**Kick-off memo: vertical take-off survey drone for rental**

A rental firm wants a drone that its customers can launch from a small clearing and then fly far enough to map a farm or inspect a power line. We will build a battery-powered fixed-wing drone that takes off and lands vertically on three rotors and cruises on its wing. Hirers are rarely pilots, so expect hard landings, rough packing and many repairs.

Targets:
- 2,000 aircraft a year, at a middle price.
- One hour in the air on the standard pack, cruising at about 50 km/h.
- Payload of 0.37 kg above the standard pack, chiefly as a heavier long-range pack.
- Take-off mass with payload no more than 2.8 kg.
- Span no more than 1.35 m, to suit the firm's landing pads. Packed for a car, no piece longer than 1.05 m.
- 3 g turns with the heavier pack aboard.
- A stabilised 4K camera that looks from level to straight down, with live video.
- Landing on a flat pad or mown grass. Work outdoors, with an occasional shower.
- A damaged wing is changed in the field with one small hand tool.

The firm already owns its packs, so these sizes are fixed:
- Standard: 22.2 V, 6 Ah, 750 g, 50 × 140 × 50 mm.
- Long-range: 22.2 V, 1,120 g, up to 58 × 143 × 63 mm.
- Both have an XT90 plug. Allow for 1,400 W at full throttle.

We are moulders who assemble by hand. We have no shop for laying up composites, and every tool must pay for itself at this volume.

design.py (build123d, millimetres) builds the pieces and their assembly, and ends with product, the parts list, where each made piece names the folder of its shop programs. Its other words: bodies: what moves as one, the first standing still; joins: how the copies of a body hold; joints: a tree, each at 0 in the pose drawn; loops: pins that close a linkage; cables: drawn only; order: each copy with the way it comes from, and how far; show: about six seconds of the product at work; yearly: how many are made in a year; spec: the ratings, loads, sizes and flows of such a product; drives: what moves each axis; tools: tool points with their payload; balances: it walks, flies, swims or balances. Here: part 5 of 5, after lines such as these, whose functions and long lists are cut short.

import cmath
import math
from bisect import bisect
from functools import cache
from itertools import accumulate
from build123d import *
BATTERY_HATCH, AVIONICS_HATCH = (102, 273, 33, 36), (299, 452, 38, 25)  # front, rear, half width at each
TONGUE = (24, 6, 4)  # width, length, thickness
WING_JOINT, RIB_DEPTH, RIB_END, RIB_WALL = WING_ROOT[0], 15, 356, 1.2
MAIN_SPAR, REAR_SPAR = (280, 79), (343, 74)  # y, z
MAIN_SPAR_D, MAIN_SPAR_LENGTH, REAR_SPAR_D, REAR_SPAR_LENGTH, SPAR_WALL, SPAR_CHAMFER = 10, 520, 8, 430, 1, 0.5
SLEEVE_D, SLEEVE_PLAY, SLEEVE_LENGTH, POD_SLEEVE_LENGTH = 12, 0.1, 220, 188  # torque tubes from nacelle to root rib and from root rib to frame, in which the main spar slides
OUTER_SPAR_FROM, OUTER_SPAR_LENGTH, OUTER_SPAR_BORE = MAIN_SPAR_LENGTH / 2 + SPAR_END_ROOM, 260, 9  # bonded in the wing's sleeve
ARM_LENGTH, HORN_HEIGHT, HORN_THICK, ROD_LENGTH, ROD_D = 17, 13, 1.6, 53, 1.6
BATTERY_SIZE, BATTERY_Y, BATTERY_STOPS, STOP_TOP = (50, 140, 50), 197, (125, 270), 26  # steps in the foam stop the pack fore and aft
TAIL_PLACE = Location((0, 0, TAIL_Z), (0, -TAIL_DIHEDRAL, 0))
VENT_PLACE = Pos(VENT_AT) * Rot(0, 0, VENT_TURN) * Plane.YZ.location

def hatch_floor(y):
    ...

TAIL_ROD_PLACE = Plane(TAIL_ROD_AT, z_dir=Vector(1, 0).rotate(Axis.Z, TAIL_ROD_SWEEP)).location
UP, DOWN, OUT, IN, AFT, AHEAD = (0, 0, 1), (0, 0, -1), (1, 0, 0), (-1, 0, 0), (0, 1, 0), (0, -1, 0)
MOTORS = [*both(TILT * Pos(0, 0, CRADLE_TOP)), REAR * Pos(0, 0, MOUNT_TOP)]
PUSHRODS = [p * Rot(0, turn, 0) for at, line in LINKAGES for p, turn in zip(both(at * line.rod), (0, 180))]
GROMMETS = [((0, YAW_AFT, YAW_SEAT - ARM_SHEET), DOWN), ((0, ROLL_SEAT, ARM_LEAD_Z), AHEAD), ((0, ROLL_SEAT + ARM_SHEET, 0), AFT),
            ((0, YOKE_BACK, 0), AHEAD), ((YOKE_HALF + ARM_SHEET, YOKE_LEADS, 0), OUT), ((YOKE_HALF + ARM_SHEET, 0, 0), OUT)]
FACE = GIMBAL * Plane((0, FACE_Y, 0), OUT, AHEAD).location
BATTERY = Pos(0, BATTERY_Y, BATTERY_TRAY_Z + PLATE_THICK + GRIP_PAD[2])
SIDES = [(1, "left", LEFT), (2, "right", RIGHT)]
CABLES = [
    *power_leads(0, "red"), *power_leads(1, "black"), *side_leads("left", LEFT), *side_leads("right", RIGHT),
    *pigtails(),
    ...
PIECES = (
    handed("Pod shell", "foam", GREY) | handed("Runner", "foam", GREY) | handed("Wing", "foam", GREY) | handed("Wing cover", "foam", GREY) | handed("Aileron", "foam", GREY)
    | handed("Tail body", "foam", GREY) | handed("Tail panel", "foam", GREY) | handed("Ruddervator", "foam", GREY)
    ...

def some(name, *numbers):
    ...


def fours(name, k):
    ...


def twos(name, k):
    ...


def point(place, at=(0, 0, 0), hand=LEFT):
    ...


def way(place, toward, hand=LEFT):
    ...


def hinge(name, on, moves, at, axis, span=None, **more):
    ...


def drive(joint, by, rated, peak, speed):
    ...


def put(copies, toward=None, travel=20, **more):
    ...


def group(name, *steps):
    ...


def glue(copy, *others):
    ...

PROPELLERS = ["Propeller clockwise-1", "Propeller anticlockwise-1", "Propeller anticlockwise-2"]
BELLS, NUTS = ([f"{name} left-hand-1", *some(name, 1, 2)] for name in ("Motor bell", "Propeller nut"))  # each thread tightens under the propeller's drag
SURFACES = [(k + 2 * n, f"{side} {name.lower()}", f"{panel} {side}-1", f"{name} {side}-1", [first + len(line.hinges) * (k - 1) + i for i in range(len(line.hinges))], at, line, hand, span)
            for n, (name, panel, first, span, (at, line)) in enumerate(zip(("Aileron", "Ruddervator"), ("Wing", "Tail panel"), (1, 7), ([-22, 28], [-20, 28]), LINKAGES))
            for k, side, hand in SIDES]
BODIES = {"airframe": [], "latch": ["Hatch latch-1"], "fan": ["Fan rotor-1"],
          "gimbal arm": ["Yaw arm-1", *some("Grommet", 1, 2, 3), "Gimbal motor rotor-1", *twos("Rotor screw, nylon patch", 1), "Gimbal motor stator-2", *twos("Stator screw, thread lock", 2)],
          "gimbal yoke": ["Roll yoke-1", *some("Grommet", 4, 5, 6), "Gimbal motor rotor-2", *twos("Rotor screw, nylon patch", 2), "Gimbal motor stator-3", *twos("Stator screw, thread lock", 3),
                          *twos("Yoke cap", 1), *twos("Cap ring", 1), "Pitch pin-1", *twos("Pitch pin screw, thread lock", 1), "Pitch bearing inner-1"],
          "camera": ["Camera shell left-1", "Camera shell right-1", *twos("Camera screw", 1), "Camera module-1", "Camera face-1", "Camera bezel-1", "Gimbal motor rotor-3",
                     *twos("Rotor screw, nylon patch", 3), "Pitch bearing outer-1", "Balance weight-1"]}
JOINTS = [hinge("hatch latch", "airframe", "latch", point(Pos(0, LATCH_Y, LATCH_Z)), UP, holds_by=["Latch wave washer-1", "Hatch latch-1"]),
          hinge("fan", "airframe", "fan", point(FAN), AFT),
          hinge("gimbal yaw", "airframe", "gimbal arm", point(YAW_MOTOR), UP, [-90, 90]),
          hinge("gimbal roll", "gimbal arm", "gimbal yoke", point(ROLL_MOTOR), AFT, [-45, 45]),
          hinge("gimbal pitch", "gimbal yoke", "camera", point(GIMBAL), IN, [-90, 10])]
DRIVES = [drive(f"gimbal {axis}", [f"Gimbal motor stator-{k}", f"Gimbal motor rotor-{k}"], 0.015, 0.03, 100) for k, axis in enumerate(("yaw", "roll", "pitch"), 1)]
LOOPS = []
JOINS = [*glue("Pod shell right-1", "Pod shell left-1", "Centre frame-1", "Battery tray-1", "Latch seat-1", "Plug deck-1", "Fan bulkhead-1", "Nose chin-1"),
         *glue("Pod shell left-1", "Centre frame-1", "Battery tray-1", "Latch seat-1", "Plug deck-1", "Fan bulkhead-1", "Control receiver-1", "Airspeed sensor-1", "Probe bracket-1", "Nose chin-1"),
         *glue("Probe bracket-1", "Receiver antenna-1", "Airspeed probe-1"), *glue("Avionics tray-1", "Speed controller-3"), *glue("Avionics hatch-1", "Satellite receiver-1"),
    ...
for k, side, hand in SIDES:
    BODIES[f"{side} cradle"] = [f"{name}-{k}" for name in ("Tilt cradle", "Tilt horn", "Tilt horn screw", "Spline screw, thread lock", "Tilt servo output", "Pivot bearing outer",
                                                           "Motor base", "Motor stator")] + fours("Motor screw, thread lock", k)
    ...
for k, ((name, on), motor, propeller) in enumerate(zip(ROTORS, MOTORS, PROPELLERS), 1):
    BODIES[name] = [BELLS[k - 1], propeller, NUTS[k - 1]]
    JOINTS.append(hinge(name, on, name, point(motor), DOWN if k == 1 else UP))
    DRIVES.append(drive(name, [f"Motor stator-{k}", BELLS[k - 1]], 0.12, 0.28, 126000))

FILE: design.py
for k, name, panel, foam, hinges, at, line, hand, span in SURFACES:
    axis = [v * hand for v in way(at * line.frame, IN, hand)]
    BODIES |= {name: [foam, f"Control horn-{k}", f"Horn plate-{k}", f"Horn screw-{k}", *some("Hinge moving leaf", *hinges)], f"{name} arm": [f"Surface servo arm-{k}"],
               f"{name} rod": [f"{piece}-{k}" for piece in ("Pushrod", "Clevis", "Clevis lock nut", "Clevis pin", "Rod keeper")]}
    JOINTS += [hinge(name, "airframe", name, point(at * line.hinges[0], hand=hand), axis, span),
               hinge(f"{name} servo", "airframe", f"{name} arm", point(at * line.servo, hand=hand), axis, line.servo_range(span)),
               hinge(f"{name} rod", f"{name} arm", f"{name} rod", point(at * line.rod, hand=hand), axis)]
    LOOPS.append({"between": [f"{name} rod", name], "at": point(at * line.horn, (0, 0, -HORN_HEIGHT), hand), "axis": axis})
    DRIVES.append(drive(f"{name} servo", [f"Surface servo-{k}", f"Surface servo arm-{k}"], 0.08, 0.25, 500))
    JOINS += [*glue(panel, f"Surface servo-{k}", *some("Hinge fixed leaf", *hinges)), *glue(foam, f"Control horn-{k}", *some("Hinge moving leaf", *hinges)),
              [f"Clevis-{k}", f"Clevis pin-{k}", "clamp"], [f"Pushrod-{k}", f"Rod keeper-{k}", "clamp"]]


def motor_steps(k):
    return [put([f"Motor base-{k}", f"Motor stator-{k}", BELLS[k - 1]], UP), put(fours("Motor screw, thread lock", k), DOWN, 8)]


def surface_steps(k):
    """The servo is centred before it is bonded in. The rod is hooked into the horn from the side and swung on to the arm."""
    _, name, _, foam, hinges, at, line, hand, _ = SURFACES[k - 1]
    horn_side, plate_side, aft, outboard = way(at * line.frame, DOWN, hand), way(at * line.frame, UP, hand), way(at * line.hinges[0], AFT, hand), way(PUSHRODS[k - 1], OUT)
    swing = {"at": point(PUSHRODS[k - 1], (0, ROD_LENGTH, 0)), "axis": [v * hand for v in way(at * line.frame, OUT, hand)], "angle": 12}
    return [put([f"Surface servo-{k}", f"Surface servo arm-{k}"], horn_side if line.out > 0 else plate_side, 35),
            *[put([f"Hinge fixed leaf-{n}", f"Hinge moving leaf-{n}"], aft, 15) for n in hinges],
            put(foam, aft, 45), put(f"Control horn-{k}", horn_side, 12), put(f"Horn plate-{k}", plate_side, 8), put(f"Horn screw-{k}", plate_side, 10),
            group(f"{name} rod", put(f"Pushrod-{k}"), *[put(f"{piece}-{k}", way(PUSHRODS[k - 1], AHEAD), 10) for piece in ("Clevis lock nut", "Clevis")]),
            put(f"@{name} rod", turn=swing, path=[[-6 * v for v in outboard], [20 * v for v in horn_side]]),
            put(f"Clevis pin-{k}", outboard, 8), put(f"Rod keeper-{k}", outboard, 8)]


def wing_steps(k, side, hand):
    outboard, inboard = (hand, 0, 0), (-hand, 0, 0)
    return [
        group(f"{side} cradle", put(f"Tilt cradle-{k}"), *motor_steps(k)),
        group(f"{side} nacelle", put(f"Nacelle body {side}-1"), put([f"Tilt servo-{k}", f"Tilt servo output-{k}"], inboard, 35), put(twos("Tilt servo screw", k), inboard),
              put([f"Speed controller-{k}", f"Rear spar cushion-{k}"], inboard), put(f"Nacelle root {side}-1", inboard), put(f"Nacelle cover {side}-1", inboard),
              put(fours("Nacelle screw", k), inboard, 25), put(f"Pivot insert-{k}", inboard, 6),
              put(f"@{side} cradle", UP, 25), put(f"Tilt horn-{k}", outboard, 8), put([f"Spline screw, thread lock-{k}", f"Tilt horn screw-{k}"], outboard, 8), put(f"Pivot spacer-{k}", inboard, 8),
              put([f"Pivot bearing inner-{k}", f"Pivot bearing outer-{k}"], inboard, 6), put(f"Pivot spacer-{k + 2}", inboard, 4), put(f"Pivot screw, thread lock-{k}", inboard, 12)),
        group(f"{side} rib", put(f"Wing rib {side}-1"), put(f"Wing plug-{k}", inboard)),
        group(f"{side} sleeve", put(f"Spar sleeve-{k}"), put(f"Main spar cushion-{k}", outboard, 60), put(f"Outer spar-{k}", outboard, 60)),
        group(f"{side} wing", put(f"Wing {side}-1"), put(f"@{side} nacelle", AHEAD, 135), put(f"@{side} sleeve", inboard, OUTER_SPAR_FROM + OUTER_SPAR_LENGTH - WING_JOINT + 5), put(f"@{side} rib", inboard),
              put(f"Wing cover {side}-1", DOWN, 15), put(f"Light board-{k}", outboard, 40), put(f"Light lens {side}-1", outboard, 40), *surface_steps(k)),
        put(f"@{side} wing", outboard, MAIN_SPAR_LENGTH / 2 - WING_JOINT + 10), put(f"Wing lock screw, nylon patch-{k}", DOWN, 10)]


def pod_side_steps(k, side, hand):
    return [group(f"{side} pod rib", put(f"Pod rib {side}-1"), put(f"Lock insert-{k}", DOWN, 6), put(f"Wing socket-{k}", (hand, 0, 0))),
            put(f"@{side} pod rib", (hand, 0, 0), REAR_SPAR_LENGTH / 2 - WING_JOINT + 25),
            put(f"Vent-{k}", way(VENT_PLACE, UP, hand), 8),
            group(f"{side} antenna seat", put(f"Antenna seat-{k}"), put(f"Antenna socket-{k}", DOWN), put(f"Antenna nut-{k}", UP, 10)), put(f"@{side} antenna seat", UP)]


def tail_steps(k, side, hand):
    outboard = way(TAIL_PLACE, OUT, hand)
    return [put(f"Tail servo socket-{k}", outboard, 25), put(f"Tail servo plug-{k}", outboard),
            group(f"{side} tail", put(f"Tail panel {side}-1"), *[put(f"{piece}-{k}", way(TAIL_PLACE, UP, hand), 12) for piece in ("Tail rod", "Rod cover")], *surface_steps(k + 2)),
            put(f"@{side} tail", way(TAIL_PLACE * TAIL_ROD_PLACE, UP, hand), 25)]


def gimbal_motor(k):
    return [f"Gimbal motor stator-{k}", f"Gimbal motor rotor-{k}"]


def hatch_step(name, hatch, end):
    y, out = hatch[end], 1 - 2 * end
    return put(name, turn={"at": point(Pos(0, y, hatch_floor(y) + TONGUE[2])), "axis": [out, 0, 0], "angle": 1150 / (hatch[1] - hatch[0])}, path=[[0, out * 8, 1.2], [0, 0, 30]])


ORDER = [
    group("controller", put("Flight controller-1"), put(fours("Controller spacer", 1), DOWN, 8)),
    group("avionics", put("Avionics tray-1"), put("@controller", UP), put(fours("Controller screw", 1), UP), put(fours("Controller nut", 1), DOWN),
          put("Video radio-1", UP), put(fours("Radio screw, thread lock", 1), DOWN), put("Speed controller-3", DOWN)),
    group("core", put("Centre frame-1"), put("Power board-1", UP, 70), put(fours("Power board screw", 1), UP, 60), put("@avionics", UP, 50), put(fours("Tray screw", 1), UP, 45),
          put("Boom-1", UP), put("Boom cap-1", UP), put(fours("Boom cap screw", 1), UP), put("Pod sleeve-1", OUT, POD_SLEEVE_LENGTH / 2 + 45)),
    group("fan", put("Fan bulkhead-1"), put(["Fan frame-1", "Fan rotor-1"], AFT), put(fours("Fan screw", 1), AHEAD), put(fours("Fan nut", 1), AFT)),

    group("socket", put("Plug deck-1"), put("Battery socket-1", UP), put(twos("Socket screw", 1), UP), put(twos("Socket nut", 1), DOWN)),
    group("tray", put("Battery tray-1"), put(twos("Grip pad", 1), UP), *[put(strap, in_place="threaded") for strap in twos("Battery strap", 1)]),
    group("probe", put("Probe bracket-1"), put("Receiver antenna-1", UP), put("Airspeed probe-1", DOWN), put(twos("Air hose", 1), IN)),
    group("left shell", put("Pod shell left-1"), put(["Control receiver-1", "Airspeed sensor-1"], IN, 45), put("@probe", OUT)),
    put("Pod shell right-1"), put("@socket", OUT, 45), put("@core", OUT, 100), put("@tray", OUT, 40), put("@fan", path=[[0, -20, 0], [75, 0, 0]]), put("Latch seat-1", OUT, 30),
    put("@left shell", OUT, 100), *[put(f"Runner {side}-1", DOWN) for _, side, _ in SIDES], put("Rear spar-1", OUT, REAR_SPAR_LENGTH / 2 + 120),
    *[step for side in SIDES for step in pod_side_steps(*side)],
    put("Main spar-1", OUT, MAIN_SPAR_LENGTH / 2 + 120), put("Nose chin-1", AHEAD),
    put("Boom grommet-1", UP, 6), group("rear drive", put("Rear mount top-1"), *motor_steps(3)), put("@rear drive", UP), put("Rear mount bottom-1", DOWN), put(fours("Rear mount screw", 1), DOWN),
    put("Tail cone-1", AFT, 120), put("Tail hub-1", AFT, 40), put("Skid-1", AFT, 40), put("Tail body right-1", IN, 30), put("Tail body left-1", OUT, 30),
    *[step for side in SIDES for step in tail_steps(*side)],
    *[step for side in SIDES for step in wing_steps(*side)],
    group("weighted shell", put("Camera shell right-1"), put("Balance weight-1", OUT, 25)),
    group("camera", put("Camera shell left-1"), put(gimbal_motor(3), OUT), put(twos("Rotor screw, nylon patch", 3), IN), put("Camera module-1", IN), put("@weighted shell", IN),
          put(twos("Camera screw", 1), IN, 25), put(["Pitch bearing inner-1", "Pitch bearing outer-1"], IN, 8), put("Camera face-1", AHEAD), put("Camera bezel-1", AHEAD)),
    *[group(name.lower(), put(f"{name}-1"), *[put(f"Grommet-{k}", GROMMETS[k - 1][1], 4) for k in numbers]) for name, numbers in (("Yaw arm", (1, 2, 3)), ("Roll yoke", (4, 5, 6)))],
    group("gimbal", put("Gimbal base-1"), put(gimbal_motor(1), DOWN), put(twos("Stator screw, thread lock", 1), UP), put("Gimbal controller-1", UP), put("@yaw arm", DOWN),
          put(twos("Rotor screw, nylon patch", 1), DOWN, 8), put(gimbal_motor(2), AHEAD), put(twos("Stator screw, thread lock", 2), AFT),
          put("@roll yoke", AHEAD, 45), put(twos("Rotor screw, nylon patch", 2), AHEAD, 8), put("@camera", AHEAD, 45),
          put(twos("Stator screw, thread lock", 3), OUT), put("Pitch pin-1", IN, 10), put(twos("Pitch pin screw, thread lock", 1), IN, 8),
          *[put(f"{name}-{k}", (hand, 0, 0), 8) for name in ("Yoke cap", "Cap ring") for k, _, hand in SIDES]),
    group("nose", put("Nose hood-1"), put(fours("Damper", 1), UP, 8), put("Damper plate-1", UP, 8), put("@gimbal", DOWN, 40), put(twos("Damper plate screw", 1), UP)),
    put("@nose", UP, 95), put(twos("Hood screw", 1), DOWN, 70), put(twos("Antenna", 1), UP),
    group("pack", put("Battery-1"), put("Lifting loop-1", AFT, 80)), put("@pack", UP, 95),
    put("Battery plug-1", UP, 60),
    group("avionics hatch", put("Avionics hatch-1"), put("Satellite receiver-1", DOWN)),
    hatch_step("Battery hatch-1", BATTERY_HATCH, 0), hatch_step("@avionics hatch", AVIONICS_HATCH, 1),
    put("Hatch latch-1", UP), put("Latch wave washer-1", UP), put("Latch washer-1", UP), put("Latch screw-1", UP),
    *[put(propeller, UP) for propeller in PROPELLERS], put(NUTS, UP, 10)]

product = {
    "name": "Blackout Y3 tricopter VTOL fixed-wing drone",
    "yearly": 2000,
    "pieces": PIECES, "bodies": BODIES, "joins": JOINS, "joints": JOINTS, "loops": LOOPS, "drives": DRIVES, "cables": CABLES, "order": ORDER,
    # It is carried as a long-range pack of 1120 g, up to 58 x 143 x 63, in the standard pack's place: between the same stops, on the same pads and under the same straps
    "tools": [{"on": "Camera face-1", "at": point(FACE), "payload_kg": 0}, {"on": "Battery-1", "at": point(BATTERY, (0, 0, BATTERY_SIZE[2])), "payload_kg": 0.37}],
    "balances": True,
    "show": [{"move": {"left rotor": 720, "right rotor": 720, "rear rotor": 720, "gimbal pitch": -70, "gimbal yaw": 45, "left tilt": -12, "right tilt": 12}, "seconds": 1.5},
             {"move": {"left rotor": 1620, "right rotor": 1620, "rear rotor": 1260, "left tilt": 90, "right tilt": 90, "gimbal pitch": -20, "gimbal yaw": -60}, "seconds": 2},
             {"move": {"left rotor": 2160, "right rotor": 2160, "left aileron servo": 31, "right aileron servo": -23, "left ruddervator servo": 26, "right ruddervator servo": -17,
                       "gimbal roll": 25}, "seconds": 1},
             {"move": {"left rotor": 2880, "right rotor": 2880, "rear rotor": 1800, "left tilt": 0, "right tilt": 0, "left aileron servo": 0, "right aileron servo": 0,
                       "left ruddervator servo": 0, "right ruddervator servo": 0, "gimbal roll": 0, "gimbal pitch": 0, "gimbal yaw": 0}, "seconds": 1.5}],
    # A rotor lifts 8 N at 15,000 rpm in hover and 15 N at the 21,000 rpm to which it is limited; without that limit, 19 N.
    # In a 3 g turn a wing carries 37 N, a tail panel 7 N, and the battery with the payload weighs 33 N.
    "spec": {"grams": 2154, "size": [1200, 917, 248], "volts": 22.2, "watts": 1400, "run_hours": 1, "use": "aircraft, outdoor", "rpm": 15000,
             "loads": [*({"on": f"Motor base-{k}", "newtons": 19, "way": list(UP), "at": point(motor)} for k, motor in enumerate(MOTORS, 1)),
                       {"on": "Spar sleeve-1", "newtons": 37, "way": list(UP), "at": point(Pos(300, *MAIN_SPAR))}, {"on": "Battery-1", "newtons": 33, "way": list(DOWN)},
                       {"on": "Tail rod-1", "newtons": 7, "way": way(TAIL_PLACE, UP), "at": point(TAIL_PLACE * TAIL_ROD_PLACE, (0, 0, 105))}]},
}
